A small workshop that builds special machines shows its work at fairs and open days. It needs a game for its stand: a tabletop falling-rod reflex tester. The player presses start, waits for a moment that can't be guessed, and catches the rod as it drops. Player and bystanders must be able to read the reaction time at once.

The tester stands on any table in a hall, with an attendant beside it. A missed rod must come free of the machine by itself, even over the table. A power cut must not drop the rod. Players will load the rod carelessly, lean on the part that holds the rod and thump the controls. The tester needs an on-off control, a start and a cancel. Mains voltage must stay behind a lock. A small sign should name the machine to people standing round.

One person carries the tester from a van and sets it up. The workshop has plain machines, and buys what it can't make. Cost matters moderately: this is a middle-priced exhibit, and ordinary catalogue parts should be replaceable.

| Need | Target or limit |
|---|---|
| Yearly volume | 1 |
| Reaction times read | 0.15 to 0.25 s, in steps of 0.02 s or finer |
| Pace of play | one try every 6 s |
| Room for the hand behind the falling rod | at least 120 mm |
| Footprint, ready for play, without mains cord | at most 500 mm deep, 450 mm wide |
| Height, rod loaded | at most 1,000 mm |
| Mass | at most 12 kg |
| Downward load where the rod is held | 20 N without tipping |
| Push down anywhere on the controls | 50 N |
| Supply | 100 V, earthed outlet to JIS C 8303, 30 W |

**Design reasoning**

**1. The rod is its own clock**

A free rod falls gt²/2: 110 mm in 0.15 s and 307 mm in 0.25 s. An electronic timer would need a touch sensor in the rod and a display. A scale on the rod needs neither, so I engrave rings and read the one at the tube's outlet while the player holds the rod still. At 0.15 s the rod moves 15 mm per 0.01 s, so rings for every 0.01 s are easy to tell apart. Bare rings would have to be counted, so each carries its time in hundredths of a second just under it, four times round the rod. At 1/200 of the distance, figures 8 mm high read from 1.6 m; white paint in the cuts sets them off. Only the 0.12 s ring, 7 mm from the rod's end, has no room for figures.

The stop's top is 64 mm above the outlet, so the first 64 mm of fall pass inside the tube. A 0.25 s ring therefore sits 243 mm up the rod. Slower players need more, so the rod is 400 mm long and reads 0.12 to 0.30 s. The outlet is 406 mm above the table, which lets a missed rod drop clear by 6 mm. Loaded, the rod's top is at 406 + 64 + 400 = 870 mm.

**2. The cabinet is the counterweight**

The tube's axis is 157 mm ahead of the column's face. With feet no further forward than the column, a 20 N load at the bracket's nose would act 175 mm ahead of their edge: 3.5 N m against 6.2 N m from the tester's weight. That stands, but a level pull of 6.2 N m / 0.686 m = 9 N at the tube's mouth would bring the tester down on a player. So the side rails run 170 mm ahead of the column, with the front feet at their ends, and flank the catching hand 240 mm apart. The nose is then only 5 mm ahead of the feet's edge, which makes 0.1 N m, and the level pull decides where the cabinet goes.

- *Cabinet on the floor:* the remaining 4.2 kg is centred about 200 mm behind that edge and gives 8.3 N m. 12 N at the mouth tips it.
- *Cabinet behind the column:* the estimated 8.9 kg is centred about 238 mm behind the edge. 87 N × 0.238 m = 20.7 N m. It takes 30 N at the mouth, so I choose this. Both sums rest on 8.9 kg in all; the pieces add up to about 9.8 kg before cables, which makes the tester steadier.

The cabinet hangs on four M5 studs in the uprights. The button box stands on a plate at the left, clear of the catching hand.

**3. A frame that takes a screw anywhere**

A welded frame would need a jig and paint, and every later bracket a new hole. I use 30 mm slotted aluminium profile: two side rails, two cross rails, two uprights and two arms. Strength doesn't decide its size. The 20 N load puts 3.8 N m into two uprights, about 1 MPa.

Each butt joint in base and column has an M8 end screw and a gusset. The gusset's screw is 57 mm from the end screw, so the joint can't turn about either. The arms butt on the uprights and rest on gussets alone. Two turned spacers hold the uprights 32 mm apart, the outside width of the head bracket.

**4. Letting go without a push**

- *A holding magnet* needs steel in the rod and drops it in a power cut.
- *An air cylinder* needs a supply that the brief doesn't offer.
- *A spring-loaded pin under the rod, pulled back by a solenoid,* holds without power. I choose this.

The pin moves 8 mm and then clears the bore by 1 mm. At the start the spring takes 0.6 N, and I allow 1.2 N for friction under the rod: 1.8 N of the solenoid's 3 N. With the gap closed it pulls 30 N against 1.8 N of spring. A 0.5 s pulse every 6 s is 8 % duty; the coil is rated for 25 %.

The pin is 5.92 mm stainless steel in a 6 mm reamed acetal bore. It floats on a cross pin in the plunger's slot, so it doesn't load the plunger sideways. Solenoid and guide share one 4 mm steel mount, which keeps them in line.

A rod let go at the tube's mouth may strike the pin with about 435 N, an estimate to be tested. With 10 mm of overhang, 4,350 N mm / 20.4 mm³ = 213 MPa, close to the yield of soft 303 bar. The pin is therefore of 17-4 PH bar, condition H900, which yields at 1,170 MPa.

**5. A tube that shows the rod and stays put**

The tube is clear polycarbonate, 26 mm outside and 20 mm inside, so the 18 mm rod has 1 mm all round. At 280 mm long it reaches past the loaded rod's middle, and the rod can't topple out. Two 1.5 mm hangers fill the room between tube and bracket. The screws go into brass inserts in the tube's wall and clamp steel on brass, which spares the plastic.

The bracket is 1.5 mm stainless strip bent to a U. A light beam 10 mm above the outlet confirms each drop. It can't see a waiting rod, so the controller learns of an empty tube only after a pulse.

**6. Mains at the back, 24 V in front**

A bought steel cabinet with a key lock holds a two-pole protector, a 24 V supply, a controller for the random wait, a relay and a small driver board. Controller, relay, beam and coil take 0.25 + 0.02 + 0.03 + 0.5 = 0.8 A, or 19 W. The cancel button's closed contact holds the relay that feeds the coil's driver, so pressing it cuts the drive.

The head's leads cross the arms and drop through a 9 mm channel between face plate and spacers. They enter the cabinet through glands in its floor. Cabinet, button box, operators, solenoid and sensors are catalogue goods.

**7. Making one**

No mould or die pays at one a year.

- Profile and gussets: sawn and drilled; uprights and cross rails tapped in their cores.
- Face plate, hangers, mount and flat plates: laser cut; the sign strip likewise, from acrylic, with a bought printed label on each face.
- Head bracket: bent, then drilled through both legs in a jig so that the holes line up.
- Spacers, stop pin, rod plugs, guide tube: turned; the pin, from bar bought hard, is cut with carbide tools and ground to its fit, and the tube is drilled in a jig.
- Return spring: coiled. Driver board: etched and soldered.
- Pin guide: milled and reamed.
- Rods: sawn from PVC water pipe and engraved; the cuts are filled with white paint.

**8. Assembly and service**

1. Join the rear rail to the side rails.
2. Build the column lying flat, with its nuts, face plate and cabinet studs. Set it on the front rail and slide that between the side rails.
3. Glue on the feet and fit the arms.
4. Build the head on the bench, bolt it between the arms and plug in its leads.
5. Wire and test the cabinet with its door off. Hang it on the studs, and tighten its nuts through holes in the mounting plate.
6. Hang the door; add button box, sign and caps; load a rod.
7. At the fair, bring the rails' front ends to the table's edge and clamp both down before play.

Solenoid, spring, pin and guide lift out as one unit on their mount. The button box has a loop of wire, so its cover can lie open beside it.

**9. Check against the brief**

| Target | Verdict |
|---|---|
| One a year | Met: no mould or die |
| 0.15 to 0.25 s, 0.02 s steps | Met: 0.12 to 0.30 s in 0.01 s steps, with figures that read from 1.6 m. Accuracy is to be tested; a 15 mm slip in the hand costs 0.01 s at 0.15 s |
| Random wait | To be tested with the controller's program |
| Missed rod comes free | Met by 6 mm; to be tried on real tables |
| Power cut | Met: the spring holds the stop |
| One try every 6 s | To be tested: reloading and the random wait take most of the time. The coil allows it, at 8 % duty against 25 % |
| Hand room 120 mm | Met: 131 mm from the rod to the arm gussets' screw heads, the narrowest place below the outlet |
| Footprint 500 × 450 mm | Met: 420 × 388 mm with the control cable's bend; the table clamps may add up to 80 mm to the depth. That makes 500 mm, cable included, which is just the limit |
| Height 1,000 mm | Met: 870 mm |
| Mass 12 kg | Not shown: the pieces add up to about 9.8 kg, and cables and two clamps of 1 kg bring that to about 12 kg. Lighter clamps or parts are needed before release; to be weighed |
| 20 N down at the end | Met: 0.1 N m against 20.7 N m |
| 50 N on the controls | Met: 4.5 N m at the box's outer edge against about 10 N m; 63 MPa in its plate if a push at one end loads only half its length, while 304 yields at about 205 MPa. Thumps are still to be tried |
| Careless loading | Met by estimate: 213 MPa in a pin that yields at 1,170 MPa; the blow itself is still to be tested |
| 100 V, 30 W, JIS outlet | Met: 19 W on the 24 V side stays under 30 W at the outlet if the supply is over 64 % efficient, as switching supplies are; the plug fits |
| Mains behind a lock | Met: every mains terminal is in the key-locked cabinet, and the button box carries only 24 V |
| On-off, start, cancel; sign | Met: the selector turns play on and off, while mains is switched inside the cabinet. A label on each face of the strip names the machine |
| Middle price | Not costed: bought parts and workshop hours must be added up before release |

The weak spot is a level pull. At the stop's height, 467 mm, 20.7 N m / 0.467 m = 44 N towards the player lifts the rear feet; at the tube's mouth, 686 mm up, 30 N is enough. That can bring the tester down on a player, and it stays open: clamps at the rails' front ends sit almost on the edge it tips over and aren't shown to stop it. Before release the tester needs a hold-down further back, such as a strap from the rear rail round the table's top; none is in the model yet.

The rear feet's edge is only 128 mm behind the centre of mass, so a push away from the player at the mouth lifts the front feet at 87 N × 0.128 m / 0.686 m = 16 N. Two bought screw clamps therefore travel with the tester and hold the rails' front ends to the table's edge, which also steadies the tester sideways. Each opens at least 100 mm, for 32 mm of rail and foot and the table's top, stands out at most 80 mm and weighs less than 1 kg. The model shows the tester without them.

The tests are to pull at the tube's mouth from all four sides, let players try the catch and thump the controls, have bystanders read the scale and drop rods on the pin from the tube's mouth.

design.py (build123d, millimetres) builds the pieces and their assembly, and ends with product, the parts list, where each made piece names the folder of its shop programs. Its other words: bodies: what moves as one, the first standing still; joins: how the copies of a body hold; joints: a tree, each at 0 in the pose drawn; after: joints that move first; holds_by: the pair that keeps a setting, or hand, or load; stops: copies that meet at the end of a range; springs: their two ends; cables: drawn only; order: each copy with the way it comes from, and how far; show: about six seconds of the product at work; comes_out: pulls right out; beside: lies by the product; slings: cloth or cord fast to two bodies; carries: the load of its use; yearly: how many are made in a year; spec: the ratings, loads, sizes and flows of such a product; drives: what moves each axis; tools: tool points with their payload. Part 1 of 3:

FILE: design.py
"""Tabletop reflex tester: a solenoid drops a rod out of a clear tube after a random wait.

+x points along the arm to the player; the origin lies on the table under the column's front face.
"""
import math

from build123d import *


SIDES = (-1, 1)
CLEAR = {2: 2.2, 3: 3.4, 4: 4.5, 5: 5.5}  # clearance holes, ISO 273
PITCH = {2: 0.4, 3: 0.5, 4: 0.7, 5: 0.8}  # coarse threads, ISO 261

# Slotted profile 30 x 30, slot 8
PROFILE = 30
PROFILE_R = 2
GROOVE_MOUTH = 8.2
GROOVE_LIP = 2.1
GROOVE_W = 16.5
GROOVE_SIDE = 5  # depth at which the groove's sides turn in at 45 degrees
GROOVE_DEPTH = 9
CORE_D = 6.8
CORNER_HOLE_D = 4.2
CORNER_HOLE_PITCH = 23

# Frame
FOOT_D, FOOT_H = 20, 2
FOOT_INSET = FOOT_D / 2  # flush with the rails' ends
BASE_W = 300
BASE_D = 200  # behind the column's face
RAIL_AHEAD = 170  # the side rails carry the front feet forward, under the head's nose
SIDE_RAIL_L = BASE_D + RAIL_AHEAD
CROSS_RAIL_L = BASE_W - 2 * PROFILE
CROSS_RAIL_PITCH = 150
BASE_TOP = FOOT_H + PROFILE
RAIL_Z = BASE_TOP - PROFILE / 2
SIDE_RAIL_Y = (BASE_W - PROFILE) / 2
CAP_T = 3
CAP_SEAT_D, CAP_SEAT_L = 7, 10  # reamed in the core
CORE_THREAD, CORE_THREAD_L = 8, 24  # for an end screw, whose head lies in the other profile's groove
KEY_HOLE = 6.5  # through that profile, for the end screw's key
UPRIGHT_L = 450
COLUMN_GAP = 32
UPRIGHT_Y = (COLUMN_GAP + PROFILE) / 2
COLUMN_W = COLUMN_GAP + 2 * PROFILE
CROSS_RAILS_AT = [PROFILE / 2 + k * CROSS_RAIL_PITCH for k in range(2)]  # back from the column's face
UPRIGHTS_AT = [CROSS_RAIL_L / 2 + s * UPRIGHT_Y for s in SIDES]  # along a cross rail
ARM_L = 95
ARM_TOP = BASE_TOP + UPRIGHT_L
HEAD_Z = ARM_TOP - PROFILE / 2
SPACER_D = 12
SPACER_THREAD = 12
SPACER_Z = (350, HEAD_Z)
GUSSET_LEG = 56
GUSSET_T = 9
GUSSET_W = 28
GUSSET_STRUT = 32  # where the strut meets a leg
GUSSET_WALL = 4
GUSSET_WINDOW = 28.5
GUSSET_PORT_AT, GUSSET_PORT_D, GUSSET_PORT_BORE = 9, 8, 4.2
GUSSET_HOLE = 42
FACE_T = 1.5
FACE_H = UPRIGHT_L - PROFILE
FACE_ROWS = [18 + k * 164 for k in range(3)]
STRIP_W = 25
STRIP_T = 5
STRIP_L = 140
STRIP_Y = -26
STRIP_FOOT = ARM_TOP - 60
STRIP_HOLES = (15, 45)
LABEL_W, LABEL_L, LABEL_T = 21, 72, 0.2
LABEL_FOOT = ARM_TOP + 4  # clear of the upright, so that it shows from both sides

# Head: x from the column's face, y from the tube's axis, z from the stop's axis
TUBE_X = 157
TUBE_D = 26
TUBE_BORE = 20
TUBE_L = 280  # reaches past the middle of the loaded rod
TUBE_LEAD_IN = 1.5
OUTLET = -61
HEAD_T = 1.5
HEAD_R = 1.5
HEAD_IN = COLUMN_GAP / 2 - HEAD_T
HEAD_NOSE = 173
HEAD_BOLTS = (65, 80)
LEG_BOLTS = {-1: HEAD_BOLTS, 1: [ARM_L - x for x in HEAD_BOLTS]}  # the right arm lies end for end
LEG_TAIL = {s: min(LEG_BOLTS[s]) - 8 for s in SIDES}
BUSH_D, BUSH_L = 7, 4  # under the bolts' heads
HEAD_ROWS = (-10, 10)
MOUNT_SCREWS = (106.5, 120.5)
MOUNT_T = 4
MOUNT_END = 145
HANGER_W = 12
HANGER_L = 84
HANGER_T = HEAD_IN - TUBE_D / 2  # fills the room between tube and bracket
HANGER_TOP_SCREW = 32
SENSOR_PLATE_SCREWS = (-21, -36)
TUBE_SCREWS = (HANGER_TOP_SCREW, *HEAD_ROWS, *SENSOR_PLATE_SCREWS)  # each goes into an insert in the tube's wall
INSERT_D, INSERT_L = 4, 3  # brass, M3, set by heat
SENSOR_PLATE_W = 15
SENSOR_PLATE_T = 2
SENSOR_Y = HEAD_IN + SENSOR_PLATE_T
SENSOR_PLATE_TOP = -16
SENSOR_W, SENSOR_H, SENSOR_T = 14, 21, 4
SENSOR_X = -3
SENSOR_SCREW_X = 1.5
SENSOR_LEAD_X = -5
BEAM_Z = OUTLET + 10
BEAM_D = 3
SENSOR_SCREWS = (BEAM_Z - 5, BEAM_Z + 5)

# Open-frame solenoid, bought without its spring
SOLENOID_FRAME, SOLENOID_W, SOLENOID_H, SOLENOID_T = 39, 28, 24, 1.6
SOLENOID_AXIS = 13.1  # plunger axis above the base
SOLENOID_PLUNGER, SOLENOID_PIN = 10, 3
SOLENOID_STROKE = 10
SOLENOID_SPRING = 7  # room for the pressed spring
SOLENOID_EYE, SOLENOID_EYE_D = 9, 3  # plunger beyond the spring's clip, and its cross hole
SOLENOID_SCREW, SOLENOID_HOLES = 3, 20
SOLENOID_LEADS = [SOLENOID_FRAME / 2 - SOLENOID_T - inset for inset in (3.5, 5.5)]

# Release
STROKE = 8
MOUNT_Y = MOUNT_T - HEAD_IN  # the face that solenoid and guide stand on
PIN_Y = MOUNT_Y + SOLENOID_AXIS
GUIDE_X = 126
GUIDE_L, GUIDE_W = 21, 22
GUIDE_PLAY = 0.6  # from the saddle to the tube
GUIDE_BORE = 6
GUIDE_SCREW = 4
GUIDE_SCREWS = [(139, s * 9) for s in SIDES]  # close to the tube, as they take the blow of a rod that is let fall on the stop
GUIDE_THREAD = 10
PIN_D = GUIDE_BORE - 0.08
PIN_TIP = TUBE_X - TUBE_BORE / 2 - 1 + STROKE  # withdrawn, it clears the bore by 1
PIN_PORT = 7.5
LINK_D, LINK_L, LINK_WALL, LINK_CHAMFER, LINK_SLOT = 3, 10, 0.6, 0.6, 0.36  # spring pin, ISO 8752
LINK_X = GUIDE_X - SOLENOID_EYE / 2 + 0.3
TONGUE_L, TONGUE_T, TONGUE_HOLE = 8, 2.8, 3.2
PIN_TAIL = LINK_X - 3.3
SPRING_WIRE, SPRING_D, SPRING_COILS = 0.6, 12.4, 4.5
SPRING_FITTED = SOLENOID_SPRING + STROKE
SPRING_FREE = 19  # 0.6 N fitted, 1.8 N withdrawn
SOLENOID_FRONT = GUIDE_X - SOLENOID_EYE - SPRING_FITTED
SOLENOID_X = SOLENOID_FRONT - SOLENOID_FRAME / 2
SOLENOID_SCREWS = [(SOLENOID_X + s * SOLENOID_HOLES / 2, 0) for s in SIDES]

# Drop rod: water pipe VP13, JIS K 6741
ROD_D, ROD_BORE = 18, 13
ROD_L = 400  # as long as still drops clear of the outlet over a table
ROD_CAP, ROD_SHANK = 2, 8
ROD_SOCKET, CEMENT_GAP = 13.5, 0.1
ROD_Z = HEAD_Z + PIN_D / 2
SPARE_ROD_AT = (72, 168)
GRAVITY = 9810
TICK_TIMES = range(120, 301, 10)  # milliseconds of fall at which a tick passes the outlet
FINE_TICK, BOLD_TICK = (1, 0.25), (2, 0.5)  # diameter and depth of the groove; every fifth is bold
TICKS = [(round(GRAVITY * (ms / 1000) ** 2 / 2 + OUTLET - PIN_D / 2, 1), FINE_TICK if ms % 50 else BOLD_TICK) for ms in TICK_TIMES]  # height on the rod, groove
FIGURE_W, FIGURE_H, FIGURE_LINE, FIGURE_DEPTH = 3.6, 8, 0.8, 0.4
FIGURE_DROP = 6  # from a ring down to the middle of its number
FIGURE_TURN = 16  # degrees from a number's middle to each of its two figures
BARS = [(0, 1), (0, 0), (0, -1), (-1, 0.5), (1, 0.5), (-1, -0.5), (1, -0.5)]  # top, middle, bottom, then the upright ones
FIGURES = ("1011111", "0000101", "1110110", "1110101", "0101101", "1111001", "1111011", "1000101", "1111111", "1111101")  # the bars of 0 to 9
ARROWS, ARROW_DEPTH = 4, 0.4  # round the rod, pointing to the end that goes in first
ARROW_TIP, ARROW_L, ARROW_BARB = 382, 12, (2, 5)
ARROW_ENDS = [(0, ARROW_TIP + ARROW_L), *[(s * ARROW_BARB[0], ARROW_TIP + ARROW_BARB[1]) for s in SIDES]]

# Stock control cabinet: seen from its door, x to the right, y up, z from its back to the door
SHEET = 1.2
SHEET_R = 1.2
SETBACK = SHEET + SHEET_R
CABINET = 250
CABINET_D = 158
CABINET_FLOOR = 81
BODY_D = 134
DOOR_D = 18.5
OPENING = 224
RIM_TOP = 151  # squeezes the foam by 27 %
GASKET_T, GASKET_W = 8, 12
CABINET_STUDS = [(-s * UPRIGHT_Y, y) for y in (-47, 90) for s in SIDES]  # where a socket passes between the units
CABINET_STUD_L, CABINET_HOLE = 20, 6
HINGE_PITCH = 170
HINGE_L = 34
HINGE_MIDDLE = 14
LEAF_T = 1
KNUCKLE_D = 5
BODY_LEAF, DOOR_LEAF = 10.5, 16
LEAF_NOTCH = 4
HINGE_PLAY = 0.6
HINGE_X = CABINET / 2 - SHEET - LEAF_T + KNUCKLE_D / 2
HINGE_Z = BODY_D + KNUCKLE_D / 2
HINGE_PIN_D, HINGE_HEAD_D, HINGE_HEAD_H = 2.8, 4.5, 1.5
CLIP_GROOVE, CLIP_D, CLIP_T, CLIP_MOUTH = 1.9, 4.5, 0.5, 1.6  # E-clip under each knuckle, DIN 6799
CLIP_AT = HINGE_L + 0.3  # from the pin's head
HINGE_PIN_L = HINGE_L + 2.5
DOOR_SWING = 100  # the check strap stops it 3 degrees short of the button box
STRAP_W, STRAP_T, STRAP_END, STRAP_R = 20, 1.2, 12, 4
STRAP_ON_ROOF, STRAP_ON_DOOR = (-45, CABINET / 2 - SHEET, 108), (-45, 90, CABINET_D - SHEET)
LOCK_X = -80  # the cam laps the keeper by 10
KEEPER_L, KEEPER_T, KEEPER_FLAT, KEEPER_RISE = 66, 2, 8, 4  # 0.23 N m at the key draws the door in
GLAND_X = {"mains": -68, "buttons": -24, "sensors": 20, "coil": 60}
GLAND_Z = 65
GLAND_HOLE = 12.2  # M12 x 1.5, EN 62444
PAIR_PITCH, PAIR_HOLE = 3, 2.2  # two leads through one gland
EARTH_STUDS_AT = [(x, SHEET - CABINET / 2, 102) for x in (GLAND_X["mains"], -46, -2)]  # cord, earth terminal, door: one wire on each
DOOR_STUD = (75, 60, CABINET_D - SHEET)

# Mounting plate: as the cabinet, z from the plate's face
PANEL_W, PANEL_H, PANEL_T = 216, 210, 2
PANEL_STUD_PITCH = (200, 194)
SOCKET_HOLE = 15  # over each of the cabinet's nuts
PANEL_SPACER_D, PANEL_SPACER_BORE, PANEL_SPACER_L = 10, 6, 8
DIN_W, DIN_H, DIN_TROUGH, DIN_T = 35, 7.5, 27, 1  # top-hat rail, EN 60715
UNIT_RAIL = (5, 54, 200)  # middle x, y and length; the units have 20 free below them and 24 above
TERMINAL_RAIL = (-28, -78, 120)
DIN_SCREW_INSET = 15
DUCT_L, DUCT_W, DUCT_H, DUCT_T = 200, 25, 40, 1.5
DUCT_Y = -24
DUCT_SCREW_PITCH = 120
GRID = 8  # pitch of the terminals and of the ducts' slots
TERMINALS = ("L", "N", "PE", "24a", "24b", "spare a", "spare b", "0a", "0b", "selector", "green", "red", "beam")
UNITS = {  # middle x, width, height, depth, height of the wire entries, their places on the grid
    "protector": (-68, 35, 80, 68, 34, (-1, 1)),
    "supply": (-4, 32, 90, 90, 44, (-1, 0, 1)),
    "controller": (60, 40, 90, 75, 48, (-2, -1, 0, 1, 2)),
    "relay": (88, 16, 72, 34, 20, (-0.5, 0.5)),
    "terminal": (-76, GRID, 42, 46, 22, (0,)),
}
END_STOP_W = 8
PCB_AT = (GLAND_X["coil"], -76)
PCB_L, PCB_W, PCB_T = 52, 44, 1.6
PCB_HOLE_PITCH = (44, 36)
PCB_HOLE = 3.2
PCB_INPUT, PCB_COIL = (-8, 15), (0, -15)  # middles of the two sockets
SOCKET_PITCH = 2.5  # JST XH

# Stock button box of pressed steel: from the middle of its underside
BOX_L, BOX_W, BOX_H = 196, 80, 70
BOX_X, BOX_Y = -102, -194
BOX_TOP_R, BOX_LOW_R, BOX_EDGE_R = 8, 5, 4
BOX_SEAM_Z = 14
BOX_GAP = 0.5
BOX_END = 7
BOX_LIP = 10  # under each end of the cover
BOX_COLLAR = 3  # length of the drawn, tapped holes
BOX_SCREW_X = BOX_L / 2 - BOX_END - BOX_LIP / 2
BOX_FOOT_PITCH = (140, 36)
BOX_FOOT_D, BOX_FOOT_H = 12, 2  # embossed
BOX_ENTRY_Z = 32
KNOCKOUT_D, KNOCKOUT_CUT = 21, 0.4
KNOCKOUT_BRIDGE = 1.5  # two of them hold the slug
BOX_EARTH = (25, 12)
BUTTON_X = {name: -56 + 50 * k for k, name in enumerate(("selector", "green", "red"))}
OPERATOR_HOLE, OPERATOR_NOTCH, OPERATOR_NOTCH_TO = 22.3, 3.2, 13  # IEC 60947-5-1
LEGEND_W, LEGEND_TOP, LEGEND_T = 34, 26, 0.8
BOX_PLATE_W, BOX_PLATE_T = 118, 2
BOX_PLATE_Y = PROFILE - BASE_W / 2 - BOX_PLATE_W / 2
BOX_PLATE_SCREWS = (-PROFILE / 2, PROFILE / 2 - BASE_D)  # the rear one

# Connectors on the arm
CONNECTOR_AT = {"coil": (50, -28), "receiver": (36, 33), "emitter": (84, 28)}
TIE_MOUNT, TIE_MOUNT_H = 19, 4
CONNECTOR_L, CONNECTOR_W, CONNECTOR_H = 22, 8, 5
TIE_W, TIE_T = 2.5, 0.8

# Standard parts: head diameter, head height, key
CAP_HEAD = {4: (7, 4, 3), 5: (8.5, 5, 4)}  # ISO 4762
BUTTON_HEAD = {5: (9.5, 2.75, 3), 8: (14, 4.4, 5)}  # ISO 7380
PAN_HEAD = {2: (4, 1.6), 3: (5.6, 2.4), 4: (8, 3.1)}  # ISO 7045
TRUSS_HEAD = (11.8, 3.1)  # M5, JIS B 1111
SUNK_HEAD = {3: (6.72, 1.86, 2), 4: (8.96, 2.48, 2.5)}  # ISO 10642
WASHER = {4: (4.3, 9, 0.8), 5: (5.3, 10, 1), 6: (6.4, 12, 1.6)}  # ISO 7089
NUT_AF, NUT_H = 7, 3.2  # M4, ISO 4032
FLANGE_NUT_AF, FLANGE_NUT_H, FLANGE_NUT_D, FLANGE_NUT_EDGE = 8, 5, 11.8, 1  # M5, DIN 6923
CLINCH = {3: (4.2, 6.3, 1.5), 4: (5.4, 7.9, 2)}  # self-clinching nuts: hole, diameter, height
SPLIT_OD, SPLIT_S, SPLIT_B = 7.6, 0.9, 1.5  # spring lock washer M4, DIN 127 B

# Hammer nut M5 for slot 8
SLOT_THREAD = 5  # thread diameter
SLOT_L = 16  # length of the hammer head, across the groove
SLOT_W = 7.8  # width of the head, which passes the opening
SLOT_B = 4.2  # thickness under the lips
SLOT_BEVEL = 1.8  # bevel at the head's lower ends
SLOT_RIB = 1.6  # height of the neck that stands in the opening

# Push button, 22 mm
PUSH_BEZEL = 29.5  # bezel diameter
PUSH_BEZEL_H = 11  # bezel height
PUSH_THREAD = 22  # barrel thread, major diameter
PUSH_BUTTON = 22.5  # button diameter
PUSH_RAISE = 0  # button's top above the bezel
PUSH_TRAVEL = 4  # button travel
PUSH_PANEL = 2  # panel thickness for which the nut is drawn
PUSH_BLOCKS = [-10]  # x of each contact block's middle
PUSH_BLOCK_L = 40  # contact block length, along y
PUSH_DEPTH = 52  # depth behind the panel's front

# Selector switch, 22 mm
SELECTOR_REACH = 14  # handle's length from the axis to its pointer end
SELECTOR_BEZEL = 30  # bezel diameter
SELECTOR_RIM = 9  # bezel height above the panel
SELECTOR_FACE = 23  # diameter of the turning part in the bezel
SELECTOR_TALL = 25  # highest point above the panel
SELECTOR_DRAWN = 45
SELECTOR_PANEL = 2  # panel thickness that the nut is drawn for
SELECTOR_BLOCKS = 1  # contact blocks: one in the middle, or two left and right of it
SELECTOR_DEPTH = 45  # depth behind the panel's front, without wires

# Cam lock 19 x 30
LOCK_D = 19  # barrel's thread
LOCK_FLAT = 16  # barrel across its two flats
LOCK_L = 30  # barrel length under the head
LOCK_HEAD = 23  # head diameter
LOCK_HEADH = 2.5  # head height
LOCK_PLUG = 13  # plug diameter
LOCK_AF = 22  # nut across flats
LOCK_NUT = 3  # nut thickness
LOCK_DOOR = 2  # door thickness that the nut is drawn for
LOCK_CAM = 40  # cam length from the plug's axis
LOCK_CAMW = 16  # cam width
LOCK_CAMT = 2  # cam thickness
LOCK_OFFSET = 0  # cam's tip stands back from its root by; turned over, it stands forward
LOCK_SCREW = 8  # cam screw's head, across flats
LOCK_KEYW = 7.5  # key blade width
LOCK_KEYL = 16  # key blade length in the plug

# Cable gland M12
GLAND_D = 12  # entry thread, major diameter
GLAND_TL = 8  # length of the entry thread, from the hexagon
GLAND_RING = 1  # sealing ring under the hexagon, squeezed
GLAND_S = 15  # spanner size of body and dome nut
GLAND_H = 21  # height above the panel, tightened
GLAND_HEX = 5.0  # top of the body's hexagon above the panel
GLAND_NECK = 12.4  # neck inside the dome nut
GLAND_SEAL = 9.8  # outside of the seal
GLAND_CMAX = 7  # thickest cable
GLAND_NS = 18  # spanner size of the locknut
GLAND_NT = 5  # thickness of the locknut
GLAND_PANEL = 2  # panel between sealing ring and locknut, as drawn

# Mains plug
PLUG_PITCH = 12.7  # from blade to blade
PLUG_BLADE = 6.35  # width of the live blade
PLUG_NEUTRAL = 6.35  # width of the neutral blade
PLUG_THICK = 1.52  # blade thickness
PLUG_LONG = 17.5  # length of the blades
PLUG_PIN = 4.75  # earth pin's diameter (0 = no earth)
PLUG_PIN_Y = 11.89  # earth pin below the blades
PLUG_PIN_LONG = 20.6  # length of the earth pin
PLUG_W = 26  # body's width
PLUG_D = 27  # body's depth
PLUG_OFF = 5.2  # body's middle below the blades
PLUG_BODY = 26  # length of the body
PLUG_RELIEF = 20  # length of the ribbed bend relief
PLUG_CW = 6.2  # cord's width
PLUG_CD = 6.2  # cord's thickness

# Weld stud M4 x 16
WELD_M = 4  # thread, major diameter
WELD_PITCH = 0.7  # thread pitch
WELD_L = 16  # length from the sheet, flange included
WELD_FLANGE = 5.5  # flange diameter
WELD_H = 1  # flange thickness, 0.7 to 1.4

# Ring terminal M4
RING_HOLE = 4.3  # hole in the ring
RING_B = 8  # ring's outer diameter
RING_T = 0.75  # ring thickness
RING_F = 7  # from the stud's axis to the sleeve
RING_H = 10  # sleeve length
RING_BARREL = 3.3  # barrel's outer diameter; its bore is BARREL - 2 T
RING_BARRELL = 4.8  # barrel length
RING_SLEEVE = 4.3  # sleeve diameter before crimping

# Board standoff M3 x 8
BOARD_M = 3  # both threads, major diameter
BOARD_PITCH = 0.5  # thread pitch
BOARD_L = 8  # length of the hexagon, the height that it gives
BOARD_STUD = 6  # stud length
BOARD_AF = 5.5  # width across flats
BOARD_DEPTH = 6  # female thread depth

ON_FLOOR = (Align.CENTER, Align.CENTER, Align.MIN)
HANGING = (Align.CENTER, Align.CENTER, Align.MAX)
X, Y, Z = Vector(1, 0, 0), Vector(0, 1, 0), Vector(0, 0, 1)


def at(origin, z_dir=Z, x_dir=None):
    """A place whose z, and x if it matters, point the given ways."""
    return Plane(origin=origin, x_dir=x_dir, z_dir=z_dir).location


def sheet_section(middle_line, thickness, radius):
    """The section of a folded sheet with that inner bend radius."""
    with BuildSketch() as section:
        with BuildLine():
            FilletPolyline(*middle_line, radius=radius + thickness / 2)
        trace(line_width=thickness)
    return section.sketch


def ring(outer, bore, length):
    with BuildPart() as piece:
        Cylinder(outer / 2, length, align=ON_FLOOR)
        Hole(bore / 2)
    return piece.part


# ---------------------------------------------------------------- frame

def profile_section():
    face = PROFILE / 2
    floor = GROOVE_W / 2 - (GROOVE_DEPTH - GROOVE_SIDE)
    half = [(face, GROOVE_MOUTH / 2), (face - GROOVE_LIP, GROOVE_MOUTH / 2), (face - GROOVE_LIP, GROOVE_W / 2), (face - GROOVE_SIDE, GROOVE_W / 2), (face - GROOVE_DEPTH, floor)]
    with BuildSketch() as section:
        RectangleRounded(PROFILE, PROFILE, PROFILE_R)
        with PolarLocations(0, 4):
            Polygon(*half, *[(x, -y) for x, y in reversed(half)], align=None, mode=Mode.SUBTRACT)
        Circle(CORE_D / 2, mode=Mode.SUBTRACT)
        with GridLocations(CORNER_HOLE_PITCH, CORNER_HOLE_PITCH, 2, 2):
            Circle(CORNER_HOLE_D / 2, mode=Mode.SUBTRACT)
    return section.sketch


def profile(length, cross_holes=(), hole_d=CLEAR[4], tapped_ends=()):
    """A length of profile along z; its cross holes run along x, from groove to groove."""
    with BuildPart() as rail:
        extrude(profile_section(), amount=length)
        for z in cross_holes:
            with Locations(at((0, 0, z), X)):
                Hole(hole_d / 2)
        for z in tapped_ends:
            with Locations(at((0, 0, z), Z if z else -Z)):
                Hole(CORE_THREAD / 2, CORE_THREAD_L)
    return rail.part


def make_side_rail():
    with BuildPart() as rail:
        add(profile(SIDE_RAIL_L, [RAIL_AHEAD + x for x in CROSS_RAILS_AT], KEY_HOLE))
        with Locations(at((0, 0, 0), -Z), at((0, 0, SIDE_RAIL_L), Z)):
            Hole(CAP_SEAT_D / 2, CAP_SEAT_L)
    return rail.part


def make_cross_rail():
    """Both are drilled for the column, so that either can be the front one."""
    return profile(CROSS_RAIL_L, UPRIGHTS_AT, KEY_HOLE, tapped_ends=(0, CROSS_RAIL_L))


def make_upright():
    return profile(UPRIGHT_L, [z - BASE_TOP for z in SPACER_Z], tapped_ends=(0,))


def make_arm():
    return profile(ARM_L, HEAD_BOLTS)


def gusset_section():
    far = GUSSET_WALL + GUSSET_WINDOW
    with BuildSketch() as section:
        Polygon((0, 0), (GUSSET_LEG, 0), (GUSSET_LEG, GUSSET_T), (GUSSET_STRUT, GUSSET_T), (GUSSET_T, GUSSET_STRUT), (GUSSET_T, GUSSET_LEG), (0, GUSSET_LEG), align=None)
        fillet(section.vertices(), 0.8)
        Polygon((GUSSET_WALL, GUSSET_WALL), (far, GUSSET_WALL), (GUSSET_WALL, far), align=None, mode=Mode.SUBTRACT)
        fillet(section.face().inner_wires()[0].vertices(), 1.5)
        with Locations((GUSSET_PORT_AT, GUSSET_PORT_AT)):  # screw port, open towards the strut
            Rectangle(GUSSET_PORT_AT - GUSSET_WALL, GUSSET_PORT_AT - GUSSET_WALL, align=Align.MAX)
            Circle(GUSSET_PORT_D / 2)
            Circle(GUSSET_PORT_BORE / 2, mode=Mode.SUBTRACT)
            Rectangle(GUSSET_PORT_D / 2, 2.6, rotation=45, align=(Align.MIN, Align.CENTER), mode=Mode.SUBTRACT)
    return section.sketch


def make_gusset():
    with BuildPart() as gusset:
        extrude(gusset_section(), amount=GUSSET_W / 2, both=True)
        with Locations(at((GUSSET_HOLE, GUSSET_T, 0), Y), at((GUSSET_T, GUSSET_HOLE, 0), X)):
            Hole(CLEAR[5] / 2)
    return gusset.part


def make_column_spacer():
    with BuildPart() as spacer:
        Cylinder(SPACER_D / 2, COLUMN_GAP)
        chamfer(spacer.edges().filter_by(GeomType.CIRCLE), 0.5)
        Hole((4 - PITCH[4]) / 2)
        with Locations(*[at(s * Z * COLUMN_GAP / 2, s * Z) for s in SIDES]):
            Hole(4 / 2, SPACER_THREAD)
    return spacer.part


def make_face_plate():
    with BuildPart() as plate:
        with BuildSketch():
            RectangleRounded(COLUMN_W, FACE_H - 0.5, 1, align=(Align.CENTER, Align.MIN))
            with Locations(*[(s * UPRIGHT_Y, y) for s in SIDES for y in (*FACE_ROWS, FACE_H - GUSSET_HOLE)]):
                Circle(CLEAR[5] / 2, mode=Mode.SUBTRACT)
        extrude(amount=FACE_T)
    return plate.part


def make_sign_strip():
    with BuildPart() as strip:
        with BuildSketch():
            RectangleRounded(STRIP_W, STRIP_L, 2, align=(Align.CENTER, Align.MIN))
            with Locations(*[(-UPRIGHT_Y - STRIP_Y, y) for y in STRIP_HOLES]):
                Circle(CLEAR[5] / 2, mode=Mode.SUBTRACT)
        extrude(amount=STRIP_T)
    return strip.part


def make_sign_label():
    with BuildPart() as label:
        with BuildSketch():
            RectangleRounded(LABEL_W, LABEL_L, 2, align=(Align.CENTER, Align.MIN))
        extrude(amount=LABEL_T)
    return label.part


def make_end_cap():
    with BuildPart() as cap:
        with BuildSketch():
            RectangleRounded(PROFILE, PROFILE, PROFILE_R)
        extrude(amount=CAP_T)
        fillet(cap.edges().group_by(Axis.Z)[-1], 0.6)
        peg, barb = CAP_SEAT_D / 2 - 0.6, CAP_SEAT_D / 2 + 0.03  # the barbs are moulded 0.4 over the seat and drawn folded back
        Cylinder(peg, CAP_SEAT_L - 2, align=HANGING)
        for z in (-2, -4, -6):
            with Locations((0, 0, z)):
                Cylinder(barb, 0.6, align=ON_FLOOR)
                Cone(peg, barb, 1, align=HANGING)
    return cap.part


def make_foot():
    with BuildPart() as foot:
        Cone(0.42 * FOOT_D, FOOT_D / 2, FOOT_H, align=HANGING)
    return foot.part


# ---------------------------------------------------------------- head

def make_head_bracket():
    side, nose = HEAD_IN + HEAD_T / 2, HEAD_NOSE - HEAD_T / 2
    with BuildPart() as bracket:
        extrude(sheet_section([(LEG_TAIL[-1], -side), (nose, -side), (nose, side), (LEG_TAIL[1], side)], HEAD_T, HEAD_R), amount=PROFILE / 2, both=True)
        for s, screws in ((-1, (*MOUNT_SCREWS, TUBE_X)), (1, (TUBE_X,))):
            with Locations(*[at((x, s * side, z), Y) for x in screws for z in HEAD_ROWS]):
                Hole(CLEAR[3] / 2, HEAD_T)
            with Locations(*[at((x, s * side, 0), Y) for x in LEG_BOLTS[s]]):
                Hole(CLEAR[4] / 2, HEAD_T)
    return bracket.part


def make_solenoid_mount():
    """Keeps solenoid and guide in line; its top face lies on the bracket's left leg."""
    with BuildPart() as mount:
        with BuildSketch():
            with Locations(((LEG_TAIL[-1] + MOUNT_END) / 2, 0)):
                RectangleRounded(MOUNT_END - LEG_TAIL[-1], PROFILE, 2)
            with Locations(*[(x, y) for x in MOUNT_SCREWS for y in HEAD_ROWS]):
                Circle(3 / 2, mode=Mode.SUBTRACT)
            with Locations(*[(x, 0) for x in HEAD_BOLTS]):
                Circle(4 / 2, mode=Mode.SUBTRACT)
        extrude(amount=MOUNT_T)
        for d, places in ((SOLENOID_SCREW, SOLENOID_SCREWS), (GUIDE_SCREW, GUIDE_SCREWS)):
            with Locations(*[(x, y, MOUNT_T) for x, y in places]):
                CounterSinkHole(CLEAR[d] / 2, SUNK_HEAD[d][0] / 2, counter_sink_angle=90)
    return mount.part


def make_pin_guide():
    """From its rear face, in line with the tube's axis; its saddle backs the tube."""
    with BuildPart() as guide:
        with BuildSketch():
            with Locations((0, MOUNT_Y)):
                Rectangle(GUIDE_L, GUIDE_W, align=Align.MIN)
            with Locations((TUBE_X - GUIDE_X, 0)):
                Circle(TUBE_D / 2 + GUIDE_PLAY, mode=Mode.SUBTRACT)
        extrude(amount=PROFILE / 2, both=True)
        with Locations(at((0, PIN_Y, 0), -X)):
            CounterSinkHole(GUIDE_BORE / 2, GUIDE_BORE / 2 + 0.5, counter_sink_angle=90)
        with Locations(*[at((x - GUIDE_X, MOUNT_Y, z), -Y) for x, z in GUIDE_SCREWS]):
            Hole(GUIDE_SCREW / 2, GUIDE_THREAD)
            Hole((GUIDE_SCREW - PITCH[GUIDE_SCREW]) / 2, GUIDE_THREAD + 2)
    return guide.part


def make_stop_pin():
    """Its tongue floats in the plunger's slot, so that nothing presses the plunger sideways."""
    with BuildPart() as pin:
        Cylinder(PIN_D / 2, PIN_TIP - PIN_TAIL, align=ON_FLOOR)
        chamfer(pin.edges().filter_by(GeomType.CIRCLE), 0.4)
        with GridLocations(TONGUE_T + PIN_D, 0, 2, 1):
            Box(PIN_D, PIN_D, TONGUE_L, align=ON_FLOOR, mode=Mode.SUBTRACT)
        with Locations(at((0, 0, LINK_X - PIN_TAIL), X)):
            Hole(TONGUE_HOLE / 2)
    return pin.part


def make_return_spring():
    return ring(SPRING_D, SPRING_D - 2 * SPRING_WIRE, SPRING_FITTED)


def make_head_bush():
    return ring(BUSH_D, WASHER[4][0], BUSH_L)


def make_guide_tube():
    with BuildPart() as tube:
        with Locations((0, 0, OUTLET)):
            Cylinder(TUBE_D / 2, TUBE_L, align=ON_FLOOR)
        with Locations((0, 0, OUTLET + TUBE_L)):
            CounterSinkHole(TUBE_BORE / 2, TUBE_BORE / 2 + TUBE_LEAD_IN, counter_sink_angle=90)
        with Locations(*[at((0, 0, z), Y) for z in TUBE_SCREWS]):
            Hole(INSERT_D / 2)
        with Locations(at((0, 0, BEAM_Z), Y)):
            Hole(BEAM_D / 2)
        with Locations(at((-TUBE_D / 2, PIN_Y, 0), -X)):
            Hole(PIN_PORT / 2, TUBE_D / 2)
    return tube.part


def make_tube_insert():
    with BuildPart() as insert:
        Cylinder(INSERT_D / 2, INSERT_L, align=HANGING)
        Hole(3 / 2)
    return insert.part


def make_hanger():
    with BuildPart() as hanger:
        with BuildSketch():
            RectangleRounded(HANGER_W, HANGER_L, 1)
            with Locations(*[(0, y) for y in TUBE_SCREWS]):
                Circle(CLEAR[3] / 2, mode=Mode.SUBTRACT)
        extrude(amount=HANGER_T / 2, both=True)
    return hanger.part


def make_sensor_plate():
    with BuildPart() as plate:
        with BuildSketch():
            with Locations((SENSOR_X, (SENSOR_PLATE_TOP + OUTLET) / 2)):
                RectangleRounded(SENSOR_PLATE_W, SENSOR_PLATE_TOP - OUTLET, 1)
            with Locations(*[(0, y) for y in (*SENSOR_PLATE_SCREWS, sum(SENSOR_PLATE_SCREWS) / 2)]):  # the middle hole is spare
                Circle(CLEAR[3] / 2, mode=Mode.SUBTRACT)
            with Locations((0, BEAM_Z)):
                Circle(BEAM_D / 2, mode=Mode.SUBTRACT)
            with Locations(*[(SENSOR_SCREW_X, y) for y in SENSOR_SCREWS]):
                Circle(2 / 2, mode=Mode.SUBTRACT)
        extrude(amount=SENSOR_PLATE_T / 2, both=True)
    return plate.part


def sensor_head(side):
    """A flat through-beam head on that side of the tube, from its lens."""
    with BuildPart() as head:
        with Locations((SENSOR_X, side * SENSOR_T / 2, OUTLET - BEAM_Z)):
            Box(SENSOR_W, SENSOR_T, SENSOR_H, align=ON_FLOOR)
        fillet(head.edges().filter_by(Axis.Y), 1)
        with Locations(*[at((SENSOR_SCREW_X, 0, z - BEAM_Z), Y) for z in SENSOR_SCREWS]):
            Hole(CLEAR[2] / 2)
        with Locations(at((0, 0, 0), Y)):
            Hole(1.2, 0.5)
    return head.part


def make_beam_emitter():
    return sensor_head(-1)


def make_beam_receiver():
    return sensor_head(1)


def make_solenoid_yoke():
    """Its base lies on z = 0 and the plunger runs along x."""
    with BuildPart() as yoke:
        Box(SOLENOID_FRAME, SOLENOID_W, SOLENOID_T, align=ON_FLOOR)
        with GridLocations(SOLENOID_FRAME - SOLENOID_T, 0, 2, 1):
            Box(SOLENOID_T, SOLENOID_W, SOLENOID_H, align=ON_FLOOR)
        with GridLocations(SOLENOID_HOLES, 0, 2, 1):
            Hole(SOLENOID_SCREW / 2)
        with Locations(at((-SOLENOID_FRAME / 2, 0, SOLENOID_AXIS), X)):
            Cylinder(SOLENOID_PLUNGER / 2, 0.3 * SOLENOID_FRAME, align=ON_FLOOR)  # fixed core, which the plunger meets
            Cylinder(SOLENOID_PIN / 2 + 0.1, SOLENOID_FRAME, mode=Mode.SUBTRACT)
        with Locations(at((SOLENOID_FRAME / 2, 0, SOLENOID_AXIS), X)):
            Cylinder(SOLENOID_PLUNGER / 2 + 0.1, 4 * SOLENOID_T, mode=Mode.SUBTRACT)
    return yoke.part


def make_solenoid_coil():
    inside, across = SOLENOID_FRAME - 2 * SOLENOID_T, 2 * (SOLENOID_H - SOLENOID_AXIS)
    with BuildPart() as coil:
        with Locations(at((0, 0, SOLENOID_AXIS), X, Z)):
            Cylinder(across / 2 - 0.4, inside)
            with Locations(*[(0, 0, s * (inside - 1) / 2) for s in SIDES]):
                Box(across, SOLENOID_W - 0.5, 1)  # the bobbin's cheeks
            Cylinder(SOLENOID_PLUNGER / 2 + 0.1, inside, mode=Mode.SUBTRACT)
    return coil.part


def make_solenoid_plunger():
    """Drawn pulled in."""
    clip = SOLENOID_FRAME / 2 + SOLENOID_SPRING
    with BuildPart() as plunger:
        with Locations(at((-0.2 * SOLENOID_FRAME, 0, SOLENOID_AXIS), X)):
            Cylinder(SOLENOID_PLUNGER / 2, 0.2 * SOLENOID_FRAME + clip + SOLENOID_EYE, align=ON_FLOOR)
            Cylinder(SOLENOID_PIN / 2, 0.3 * SOLENOID_FRAME + SOLENOID_STROKE + 1, align=HANGING)  # push pin
        with Locations(at((clip, 0, SOLENOID_AXIS), X)):
            Cylinder(SOLENOID_PLUNGER / 2 + 1.6, 0.6, align=ON_FLOOR)  # clip that holds the spring
        with Locations((clip + SOLENOID_EYE, 0, SOLENOID_AXIS)):
            Box(SOLENOID_EYE - 1, 0.3 * SOLENOID_PLUNGER, SOLENOID_PLUNGER, align=(Align.MAX, Align.CENTER, Align.CENTER), mode=Mode.SUBTRACT)  # slot for the link
        with Locations(at((clip + SOLENOID_EYE / 2 + 0.3, 0, SOLENOID_AXIS), Y)):
            Cylinder(SOLENOID_EYE_D / 2, SOLENOID_PLUNGER, mode=Mode.SUBTRACT)
    return plunger.part


def make_link_pin():
    with BuildPart() as pin:
        with Locations((0, 0, -LINK_L / 2)):
            Cylinder(LINK_D / 2, LINK_L)
            chamfer(pin.edges().filter_by(GeomType.CIRCLE), LINK_CHAMFER, 0.5 * LINK_WALL)
            Cylinder(LINK_D / 2 - LINK_WALL, LINK_L, mode=Mode.SUBTRACT)
        with Locations((0, -LINK_D / 2, -LINK_L / 2)):
            Box(LINK_SLOT, LINK_D, LINK_L, mode=Mode.SUBTRACT)
    return pin.part


def arrow():
    """Three strokes of a round cutter from one tip, on the rod's +y side."""
    radius = FINE_TICK[0] / 2
    tip = Vector(0, ROD_D / 2 + radius - ARROW_DEPTH, ARROW_TIP)
    with BuildPart() as strokes:
        for x, z in ARROW_ENDS:
            way = Vector(x, tip.Y, z) - tip
            with Locations(at(tip + way / 2, way, Y)):
                Cylinder(radius, way.length + radius)  # the round ends are drawn square
    return strokes.part


def ring_times():
    """Each ring's time in hundredths of a second, cut under it on the rod's +x side; the lowest ring has no room for it."""
    across, up = (FIGURE_W - FIGURE_LINE) / 2, (FIGURE_H - FIGURE_LINE) / 2
    with BuildPart() as cuts:
        for k, turn in enumerate((-FIGURE_TURN, FIGURE_TURN)):
            out = X.rotate(Axis.Z, turn)
            bars = [(x * across, z - FIGURE_DROP + y * up) for ms, (z, _) in zip(TICK_TIMES[1:], TICKS[1:])
                    for (x, y), used in zip(BARS, FIGURES[int(str(ms // 10)[k])]) if used == "1"]
            with BuildSketch(Plane(origin=out * (ROD_D / 2 - FIGURE_DEPTH), x_dir=Z.cross(out), z_dir=out)):
                with Locations(*[bar for bar in bars if bar[0] == 0]):
                    Rectangle(FIGURE_W, FIGURE_LINE)
                with Locations(*[bar for bar in bars if bar[0] != 0]):
                    Rectangle(FIGURE_LINE, (FIGURE_H + FIGURE_LINE) / 2)
            extrude(amount=1)
    return cuts.part


def make_drop_rod():
    mark, times = arrow(), ring_times()
    with BuildPart() as rod:
        with Locations((0, 0, ROD_CAP)):
            Cylinder(ROD_D / 2, ROD_L - 2 * ROD_CAP, align=ON_FLOOR)
        Hole(ROD_BORE / 2, ROD_L)
        with Locations(at((0, 0, ROD_CAP), -Z), at((0, 0, ROD_L - ROD_CAP), Z)):
            Hole(ROD_SOCKET / 2, ROD_SHANK + 1)
        for z, (groove, depth) in TICKS:  # rings, so that they read however the rod is turned
            with Locations((0, 0, z)):
                Torus((ROD_D + groove) / 2 - depth, groove / 2, mode=Mode.SUBTRACT)
        with PolarLocations(0, ARROWS):
            add(mark, mode=Mode.SUBTRACT)
            add(times, mode=Mode.SUBTRACT)
    return rod.part


def make_rod_plug():
    with BuildPart() as plug:
        Cylinder(ROD_D / 2, ROD_CAP, align=ON_FLOOR)
        Cylinder((ROD_SOCKET - CEMENT_GAP) / 2, ROD_CAP + ROD_SHANK, align=ON_FLOOR)
        chamfer(plug.edges().group_by(Axis.Z)[0] + plug.edges().group_by(Axis.Z)[-1], 0.5)
    return plug.part


def make_tie_mount():
    with BuildPart() as mount:
        with BuildSketch():
            RectangleRounded(TIE_MOUNT, TIE_MOUNT, 2)
        extrude(amount=1.6)
        Box(9, CONNECTOR_W, TIE_MOUNT_H, align=ON_FLOOR)
        with Locations((0, 0, 1.6)):
            Box(TIE_W + 0.5, CONNECTOR_W, 1.2, align=ON_FLOOR, mode=Mode.SUBTRACT)  # way for the tie
    return mount.part


def make_cable_tie():
    """Closed round a connector and the bridge of its mount, from the mount's underside."""
    low, high = 2.8, TIE_MOUNT_H + CONNECTOR_H
    with BuildPart() as tie:
        with BuildSketch(Plane.YZ):
            with Locations((0, (low + high) / 2)):
                RectangleRounded(CONNECTOR_W + 2 * TIE_T, high - low + 2 * TIE_T, TIE_T)
                Rectangle(CONNECTOR_W, high - low, mode=Mode.SUBTRACT)
        extrude(amount=TIE_W / 2, both=True)
        with Locations((0, CONNECTOR_W / 2 + 2, high - 2)):
            Box(4.5, 3.5, 4.5)  # ratchet head
    return tie.part


def make_connector_socket():
    with BuildPart() as socket:
        with Locations((-CONNECTOR_L / 2, 0, 0)):
            Box(CONNECTOR_L - 7, CONNECTOR_W, CONNECTOR_H, align=(Align.MIN, Align.CENTER, Align.CENTER))
        fillet(socket.edges().filter_by(Axis.X), 0.5)
        Box(8, CONNECTOR_W - 1.6, CONNECTOR_H - 1.6, mode=Mode.SUBTRACT)
        with Locations((0, 1.5, CONNECTOR_H / 2 - 1)):
            Box(8, 0.8, 1.2)  # key
    return socket.part


def make_connector_plug():
    with BuildPart() as plug:
        with Locations((CONNECTOR_L / 2, 0, 0)):
            Box(7, CONNECTOR_W, CONNECTOR_H, align=(Align.MAX, Align.CENTER, Align.CENTER))
        fillet(plug.edges().filter_by(Axis.X), 0.5)
        Box(8, CONNECTOR_W - 1.7, CONNECTOR_H - 1.7)
        with Locations((0, 1.5, CONNECTOR_H / 2 - 1)):
            Box(8, 1, 1.4, mode=Mode.SUBTRACT)  # keyway
    return plug.part


# ---------------------------------------------------------------- cabinet

CAM_Z = CABINET_D - LOCK_L - 0.2


def tray(depth, return_flange=False):
    """A folded tray with welded and dressed corners, open towards +z; with a return flange its front is still closed, for the caller to cut."""
    with BuildPart() as shell:
        for inset, mode in ((0, Mode.ADD), (SHEET, Mode.SUBTRACT)):
            with BuildPart(Plane.XY.offset(inset), mode=mode) as block:
                Box(CABINET - 2 * inset, CABINET - 2 * inset, depth - 2 * inset if return_flange else depth, align=ON_FLOOR)
                back, corners, front = block.edges().group_by(Axis.Z)
                fillet([*back, *corners, *(front if return_flange else [])], SETBACK - inset)
    return shell.part


def make_cabinet_body():
    shell = tray(BODY_D, return_flange=True)
    with BuildPart() as body:
        add(shell)
        for inset, mode in ((0, Mode.ADD), (SHEET, Mode.SUBTRACT)):  # the rim that the gasket closes on
            with BuildSketch(Plane.XY.offset(BODY_D - SHEET)):
                RectangleRounded(OPENING + 2 * (SHEET - inset), OPENING + 2 * (SHEET - inset), SETBACK - inset)
            extrude(amount=RIM_TOP - BODY_D + SHEET, mode=mode)
        with Locations(*[(x, y, SHEET) for x, y in CABINET_STUDS]):
            Hole(CABINET_HOLE / 2, SHEET)
        with Locations(*[at((x, -CABINET / 2, GLAND_Z), -Y) for x in GLAND_X.values()]):
            Hole(GLAND_HOLE / 2, SHEET)
    return body.part


def make_lock_keeper():
    """From the edge that the cam bears on; the cam rides up either ramp and draws the door in."""
    half = [(KEEPER_FLAT / 2, 0), (KEEPER_L / 2, KEEPER_RISE), (KEEPER_L / 2, RIM_TOP - 4 - CAM_Z)]
    with BuildPart() as keeper:
        with BuildSketch() as outline:
            Polygon(*half, *[(-x, y) for x, y in reversed(half)], align=None)
            fillet(outline.vertices(), 2)
        extrude(amount=KEEPER_T)
    return keeper.part


def strap_length():
    """From stud to stud with the door open."""
    hinge = Vector(HINGE_X, 0, HINGE_Z)
    return round((hinge + (Vector(STRAP_ON_DOOR) - hinge).rotate(Axis.Y, DOOR_SWING) - Vector(STRAP_ON_ROOF)).length)


def make_check_strap():
    """In the cabinet's axes, hanging in a loop behind the shut door."""
    (x, roof, roof_eye), (_, door_eye, door) = STRAP_ON_ROOF, STRAP_ON_DOOR
    top, front, back = roof - WELD_H - STRAP_T / 2, door - WELD_H - STRAP_T / 2, roof_eye + STRAP_END
    corners = 3 * (2 - math.pi / 2) * (STRAP_R + STRAP_T / 2)
    low = (door_eye + top + front - roof_eye - corners - strap_length()) / 2
    line = [(door_eye + STRAP_END, front), (low, front), (low, back), (top, back), (top, roof_eye - STRAP_END)]
    with BuildPart() as strap:
        extrude(Plane.YZ.offset(x) * sheet_section(line, STRAP_T, STRAP_R), amount=STRAP_W / 2, both=True)
        with Locations(at(STRAP_ON_ROOF, Y), at(STRAP_ON_DOOR, Z)):
            Hole(CLEAR[4] / 2, WELD_H + STRAP_T + 1)
    return strap.part


def lock_cutout():
    with BuildSketch() as cutout:
        with Locations((LOCK_X, 0)):
            Circle(LOCK_D / 2 + 0.1)
            Rectangle(2 * LOCK_D, LOCK_FLAT + 0.2, mode=Mode.INTERSECT)
    return cutout.sketch


def make_cabinet_door():
    shell = tray(DOOR_D)
    with BuildPart() as door:
        add(shell)
        extrude(lock_cutout(), amount=SHEET, mode=Mode.SUBTRACT)
    return door.part


def make_door_gasket():
    with BuildPart() as gasket:
        with BuildSketch():
            RectangleRounded(OPENING + GASKET_W, OPENING + GASKET_W, 4)
            RectangleRounded(OPENING - GASKET_W, OPENING - GASKET_W, 2, mode=Mode.SUBTRACT)
        extrude(amount=GASKET_T)
    return gasket.part


def hinge_leaf(length, width):
    """A leaf towards -x, curled three quarters round the z axis."""
    with BuildPart() as leaf:
        with BuildSketch():
            Circle(KNUCKLE_D / 2)
            Circle(KNUCKLE_D / 2 - LEAF_T, mode=Mode.SUBTRACT)
            Rectangle(KNUCKLE_D, KNUCKLE_D, align=Align.MAX, mode=Mode.SUBTRACT)
            with Locations((0, -KNUCKLE_D / 2)):
                Rectangle(length, LEAF_T, align=(Align.MAX, Align.MIN))
        extrude(amount=width / 2, both=True)
    return leaf.part


def make_body_leaf():
    with BuildPart() as leaf:
        add(hinge_leaf(BODY_LEAF, HINGE_L))
        Box(2 * LEAF_NOTCH, 2 * KNUCKLE_D, HINGE_MIDDLE + HINGE_PLAY, mode=Mode.SUBTRACT)
    return leaf.part


def make_door_leaf():
    return hinge_leaf(DOOR_LEAF, HINGE_MIDDLE)


def make_hinge_pin():
    with BuildPart() as pin:
        Cylinder(HINGE_HEAD_D / 2, HINGE_HEAD_H, align=ON_FLOOR)
        Cylinder(HINGE_PIN_D / 2, HINGE_PIN_L, align=HANGING)
        chamfer(pin.edges().group_by(Axis.Z)[0], 0.3)
        fillet(pin.edges().group_by(Axis.Z)[-1], 0.7)
        with BuildSketch(Plane.XY.offset(-CLIP_AT)):
            Circle(HINGE_PIN_D)
            Circle(CLIP_GROOVE / 2, mode=Mode.SUBTRACT)
        extrude(amount=-CLIP_T - 0.05, mode=Mode.SUBTRACT)
    return pin.part


def make_hinge_clip():
    """Open towards +x."""
    with BuildPart() as clip:
        with BuildSketch():
            Circle(CLIP_D / 2)
            Circle(CLIP_GROOVE / 2, mode=Mode.SUBTRACT)
            Rectangle(CLIP_D, CLIP_MOUTH, align=(Align.MIN, Align.CENTER), mode=Mode.SUBTRACT)
        extrude(amount=CLIP_T)
    return clip.part


def din_screws(rail):
    x, y, length = rail
    return [(x + s * (length / 2 - DIN_SCREW_INSET), y) for s in SIDES]


PANEL_M4 = [*din_screws(UNIT_RAIL), *din_screws(TERMINAL_RAIL), *[(s * DUCT_SCREW_PITCH / 2, DUCT_Y) for s in SIDES]]
PANEL_M3 = [(PCB_AT[0] + s * PCB_HOLE_PITCH[0] / 2, PCB_AT[1] + t * PCB_HOLE_PITCH[1] / 2) for s in SIDES for t in SIDES]


def make_mounting_plate():
    with BuildPart() as plate:
        with BuildSketch():
            RectangleRounded(PANEL_W, PANEL_H, 3)
            with Locations(*CABINET_STUDS):
                Circle(SOCKET_HOLE / 2, mode=Mode.SUBTRACT)
            with GridLocations(*PANEL_STUD_PITCH, 2, 2):
                Circle(CLEAR[5] / 2, mode=Mode.SUBTRACT)  # wide, for the scatter of welded studs
            with Locations(*PANEL_M4):
                Circle(CLINCH[4][0] / 2, mode=Mode.SUBTRACT)
            with Locations(*PANEL_M3):
                Circle(CLINCH[3][0] / 2, mode=Mode.SUBTRACT)
        extrude(amount=-PANEL_T)
    return plate.part


def make_panel_spacer():
    return ring(PANEL_SPACER_D, PANEL_SPACER_BORE, PANEL_SPACER_L)


def make_driver_board():
    with BuildPart() as board:
        with BuildSketch():
            Rectangle(PCB_L, PCB_W)
            with GridLocations(*PCB_HOLE_PITCH, 2, 2):
                Circle(PCB_HOLE / 2, mode=Mode.SUBTRACT)
        extrude(amount=PCB_T)
    return board.part


def din_rail(length):
    with BuildPart() as rail:
        with BuildSketch(Plane.YZ):
            Rectangle(DIN_TROUGH, DIN_H, align=(Align.CENTER, Align.MIN))
            with Locations((0, DIN_H)):
                Rectangle(DIN_W, DIN_T, align=(Align.CENTER, Align.MAX))
                Rectangle(DIN_TROUGH - 2 * DIN_T, DIN_H - DIN_T, align=(Align.CENTER, Align.MAX), mode=Mode.SUBTRACT)
        extrude(amount=length / 2, both=True)
        with Locations(*din_screws((0, 0, length))):
            Hole(CLEAR[4] / 2)
    return rail.part


def make_unit_rail():
    return din_rail(UNIT_RAIL[2])


def make_terminal_rail():
    return din_rail(TERMINAL_RAIL[2])


def make_wiring_duct():
    with BuildPart() as duct:
        Box(DUCT_L, DUCT_W, DUCT_H, align=ON_FLOOR)
        with Locations((0, 0, DUCT_T)):
            Box(DUCT_L, DUCT_W - 2 * DUCT_T, DUCT_H, align=ON_FLOOR, mode=Mode.SUBTRACT)
        with Locations((0, 0, 12)):
            with GridLocations(GRID, 0, DUCT_L // GRID - 1, 1):
                Box(4.5, DUCT_W, DUCT_H, align=ON_FLOOR, mode=Mode.SUBTRACT)
        with GridLocations(DUCT_SCREW_PITCH, 0, 2, 1):
            Hole(CLEAR[4] / 2)
    return duct.part


def make_duct_cover():
    with BuildPart() as cover:
        with Locations((0, 0, 1)):
            Box(DUCT_L, DUCT_W + 2, 6, align=HANGING)
        Box(DUCT_L, DUCT_W, 5, align=HANGING, mode=Mode.SUBTRACT)
    return cover.part


def clip_on_case(width, height, depth):
    """A case whose foot snaps over both lips of a top-hat rail along x; z = 0 is the mounting plate."""
    foot = DIN_H - 3
    half = [(DIN_W / 2 + 0.3, foot), (DIN_W / 2 - 0.6, DIN_H - DIN_T), (DIN_W / 2, DIN_H - DIN_T), (DIN_W / 2, DIN_H)]
    with BuildPart() as case:
        with BuildSketch(Plane.YZ):
            with Locations((0, foot)):
                Rectangle(height, depth - foot, align=(Align.CENTER, Align.MIN))
            Polygon(*half, *[(-y, z) for y, z in reversed(half)], align=None, mode=Mode.SUBTRACT)
        extrude(amount=width / 2, both=True)
    return case.part

def rail_unit(name):
    """A clip-on case with a row of screw terminals on each shoulder."""
    _, width, height, depth, entry, places = UNITS[name]
    shoulder = entry + 10
    with BuildPart() as unit:
        add(clip_on_case(width, height, depth))
        with Locations(*[(0, s * height / 2, shoulder) for s in SIDES]):
            Box(width, 24, depth, align=ON_FLOOR, mode=Mode.SUBTRACT)
        with Locations(*[(k * GRID, s * height / 2, entry) for k in places for s in SIDES]):
            Box(4.5, 6, 4.5, mode=Mode.SUBTRACT)  # wire entries
        with Locations(*[(k * GRID, s * (height / 2 - 6), shoulder) for k in places for s in SIDES]):
            Cylinder(2.7, 4, mode=Mode.SUBTRACT)  # sunk terminal screws
            Box(4.5, 0.8, 6, mode=Mode.SUBTRACT)
    return unit.part


def make_circuit_protector():
    _, width, _, depth, *_ = UNITS["protector"]
    with BuildPart() as protector:
        add(rail_unit("protector"))
        with Locations(Location((0, 4, depth), (-30, 0, 0))):
            Box(width - 6, 5, 20)  # handle over both poles
    return protector.part


def make_power_supply():
    _, width, _, depth, *_ = UNITS["supply"]
    with BuildPart() as supply:
        add(rail_unit("supply"))
        with Locations((0, 0, depth)):
            with GridLocations(0, 6, 1, 8):
                Box(width - 10, 2.5, 4, mode=Mode.SUBTRACT)  # vents
    return supply.part


def make_controller():
    depth = UNITS["controller"][3]
    with BuildPart() as controller:
        add(rail_unit("controller"))
        with Locations((0, 0, depth)):
            Box(9, 12, 12, mode=Mode.SUBTRACT)  # programming port
            with GridLocations(5, 30, 5, 2):
                Box(2.5, 2.5, 1, mode=Mode.SUBTRACT)  # lamps
    return controller.part


def make_relay_socket():
    return rail_unit("relay")


def make_relay():
    with BuildPart() as relay:
        Box(13, 29, 29, align=ON_FLOOR)
        fillet(relay.edges().group_by(Axis.Z)[-1], 1.5)
    return relay.part


def make_terminal():
    return rail_unit("terminal")


def make_end_stop():
    with BuildPart() as stop:
        add(clip_on_case(END_STOP_W, 44, 32))
        with Locations((0, 0, 32)):
            Hole(2.7, 4)  # sunk clamp screw
    return stop.part


# ---------------------------------------------------------------- button box

def make_box_plate():
    """From the middle of the box above it."""
    with BuildPart() as plate:
        with BuildSketch():
            with Locations((-BASE_D / 2 - BOX_X, BOX_PLATE_Y - BOX_Y)):
                RectangleRounded(BASE_D, BOX_PLATE_W, 3)
            with Locations(*[(x - BOX_X, -SIDE_RAIL_Y - BOX_Y) for x in BOX_PLATE_SCREWS]):
                Circle(CLEAR[5] / 2, mode=Mode.SUBTRACT)
            with GridLocations(*BOX_FOOT_PITCH, 2, 2):
                Circle(CLEAR[4] / 2, mode=Mode.SUBTRACT)
        extrude(amount=BOX_PLATE_T)
    return plate.part


BOX_SHELL_L = BOX_L - 2 * (BOX_END + BOX_GAP)
BOX_THREADS = [*[(3, Vector(s * BOX_SCREW_X, 0, BOX_H - SHEET), Z) for s in SIDES], (4, Vector(BOX_L / 2, *BOX_EARTH), X)]  # size, mouth, way out


def box_outline(inset):
    with BuildSketch(Plane.YZ) as outline:
        with Locations((0, BOX_H / 2)):
            Rectangle(BOX_W - 2 * inset, BOX_H - 2 * inset)
        fillet(outline.vertices().group_by(Axis.Y)[-1], BOX_TOP_R - inset)
        fillet(outline.vertices().group_by(Axis.Y)[0], BOX_LOW_R - inset)
    return outline.sketch


def box_form(inset):
    """The shut box with its feet, so far under its skin."""
    with BuildPart() as form:
        extrude(box_outline(inset), amount=BOX_L / 2 - inset, both=True)
        fillet(form.faces().filter_by(Axis.X).edges(), BOX_EDGE_R - inset)
        with Locations((0, 0, inset)):
            with GridLocations(*BOX_FOOT_PITCH, 2, 2):
                Cone((BOX_FOOT_D - inset) / 2, (BOX_FOOT_D - inset) / 2 + BOX_FOOT_H, BOX_FOOT_H, align=HANGING)
    return form.part


def make_box_base():
    """Floor and both ends; the cover lies on a joggled lip at each end."""
    outside, inside, opening = box_form(0), box_form(SHEET), BOX_L - 2 * BOX_END
    with BuildPart() as lips:
        extrude(box_outline(SHEET), amount=opening / 2 + SHEET, both=True)
        extrude(box_outline(2 * SHEET), amount=BOX_L, both=True, mode=Mode.SUBTRACT)
        Box(opening - 2 * BOX_LIP, BOX_W, BOX_H, align=ON_FLOOR, mode=Mode.SUBTRACT)
        split(bisect_by=Plane.XY.offset(BOX_SEAM_Z + BOX_GAP))
    with BuildPart() as base:
        add(outside)
        add(inside, mode=Mode.SUBTRACT)
        with Locations((0, 0, BOX_SEAM_Z)):
            Box(opening, BOX_W, BOX_H, align=ON_FLOOR, mode=Mode.SUBTRACT)
        add(lips)
        for d, mouth, way in BOX_THREADS:
            with Locations(at(mouth, way)):
                Cylinder(d / 2 + 0.8, BOX_COLLAR, align=HANGING)
                Hole(d / 2, BOX_COLLAR)
        with GridLocations(*BOX_FOOT_PITCH, 2, 2):
            Hole(CLEAR[4] / 2, BOX_FOOT_H)
        with Locations(at((-BOX_L / 2, 0, BOX_ENTRY_Z), -X)):
            Hole(GLAND_HOLE / 2, SHEET)
        with BuildSketch(Plane.YZ.offset(BOX_L / 2)):
            with Locations((0, BOX_ENTRY_Z)):
                Circle(KNOCKOUT_D / 2)
                Circle(KNOCKOUT_D / 2 - KNOCKOUT_CUT, mode=Mode.SUBTRACT)
                Rectangle(KNOCKOUT_BRIDGE, 2 * KNOCKOUT_D, mode=Mode.SUBTRACT)
        extrude(amount=-SHEET, mode=Mode.SUBTRACT)
    return base.part


def operator_cutout():
    """The hole of a 22 mm operator, with its notch at -x."""
    with BuildSketch() as cutout:
        Circle(OPERATOR_HOLE / 2)
        Rectangle(OPERATOR_NOTCH_TO, OPERATOR_NOTCH, align=(Align.MAX, Align.CENTER))
    return cutout.sketch
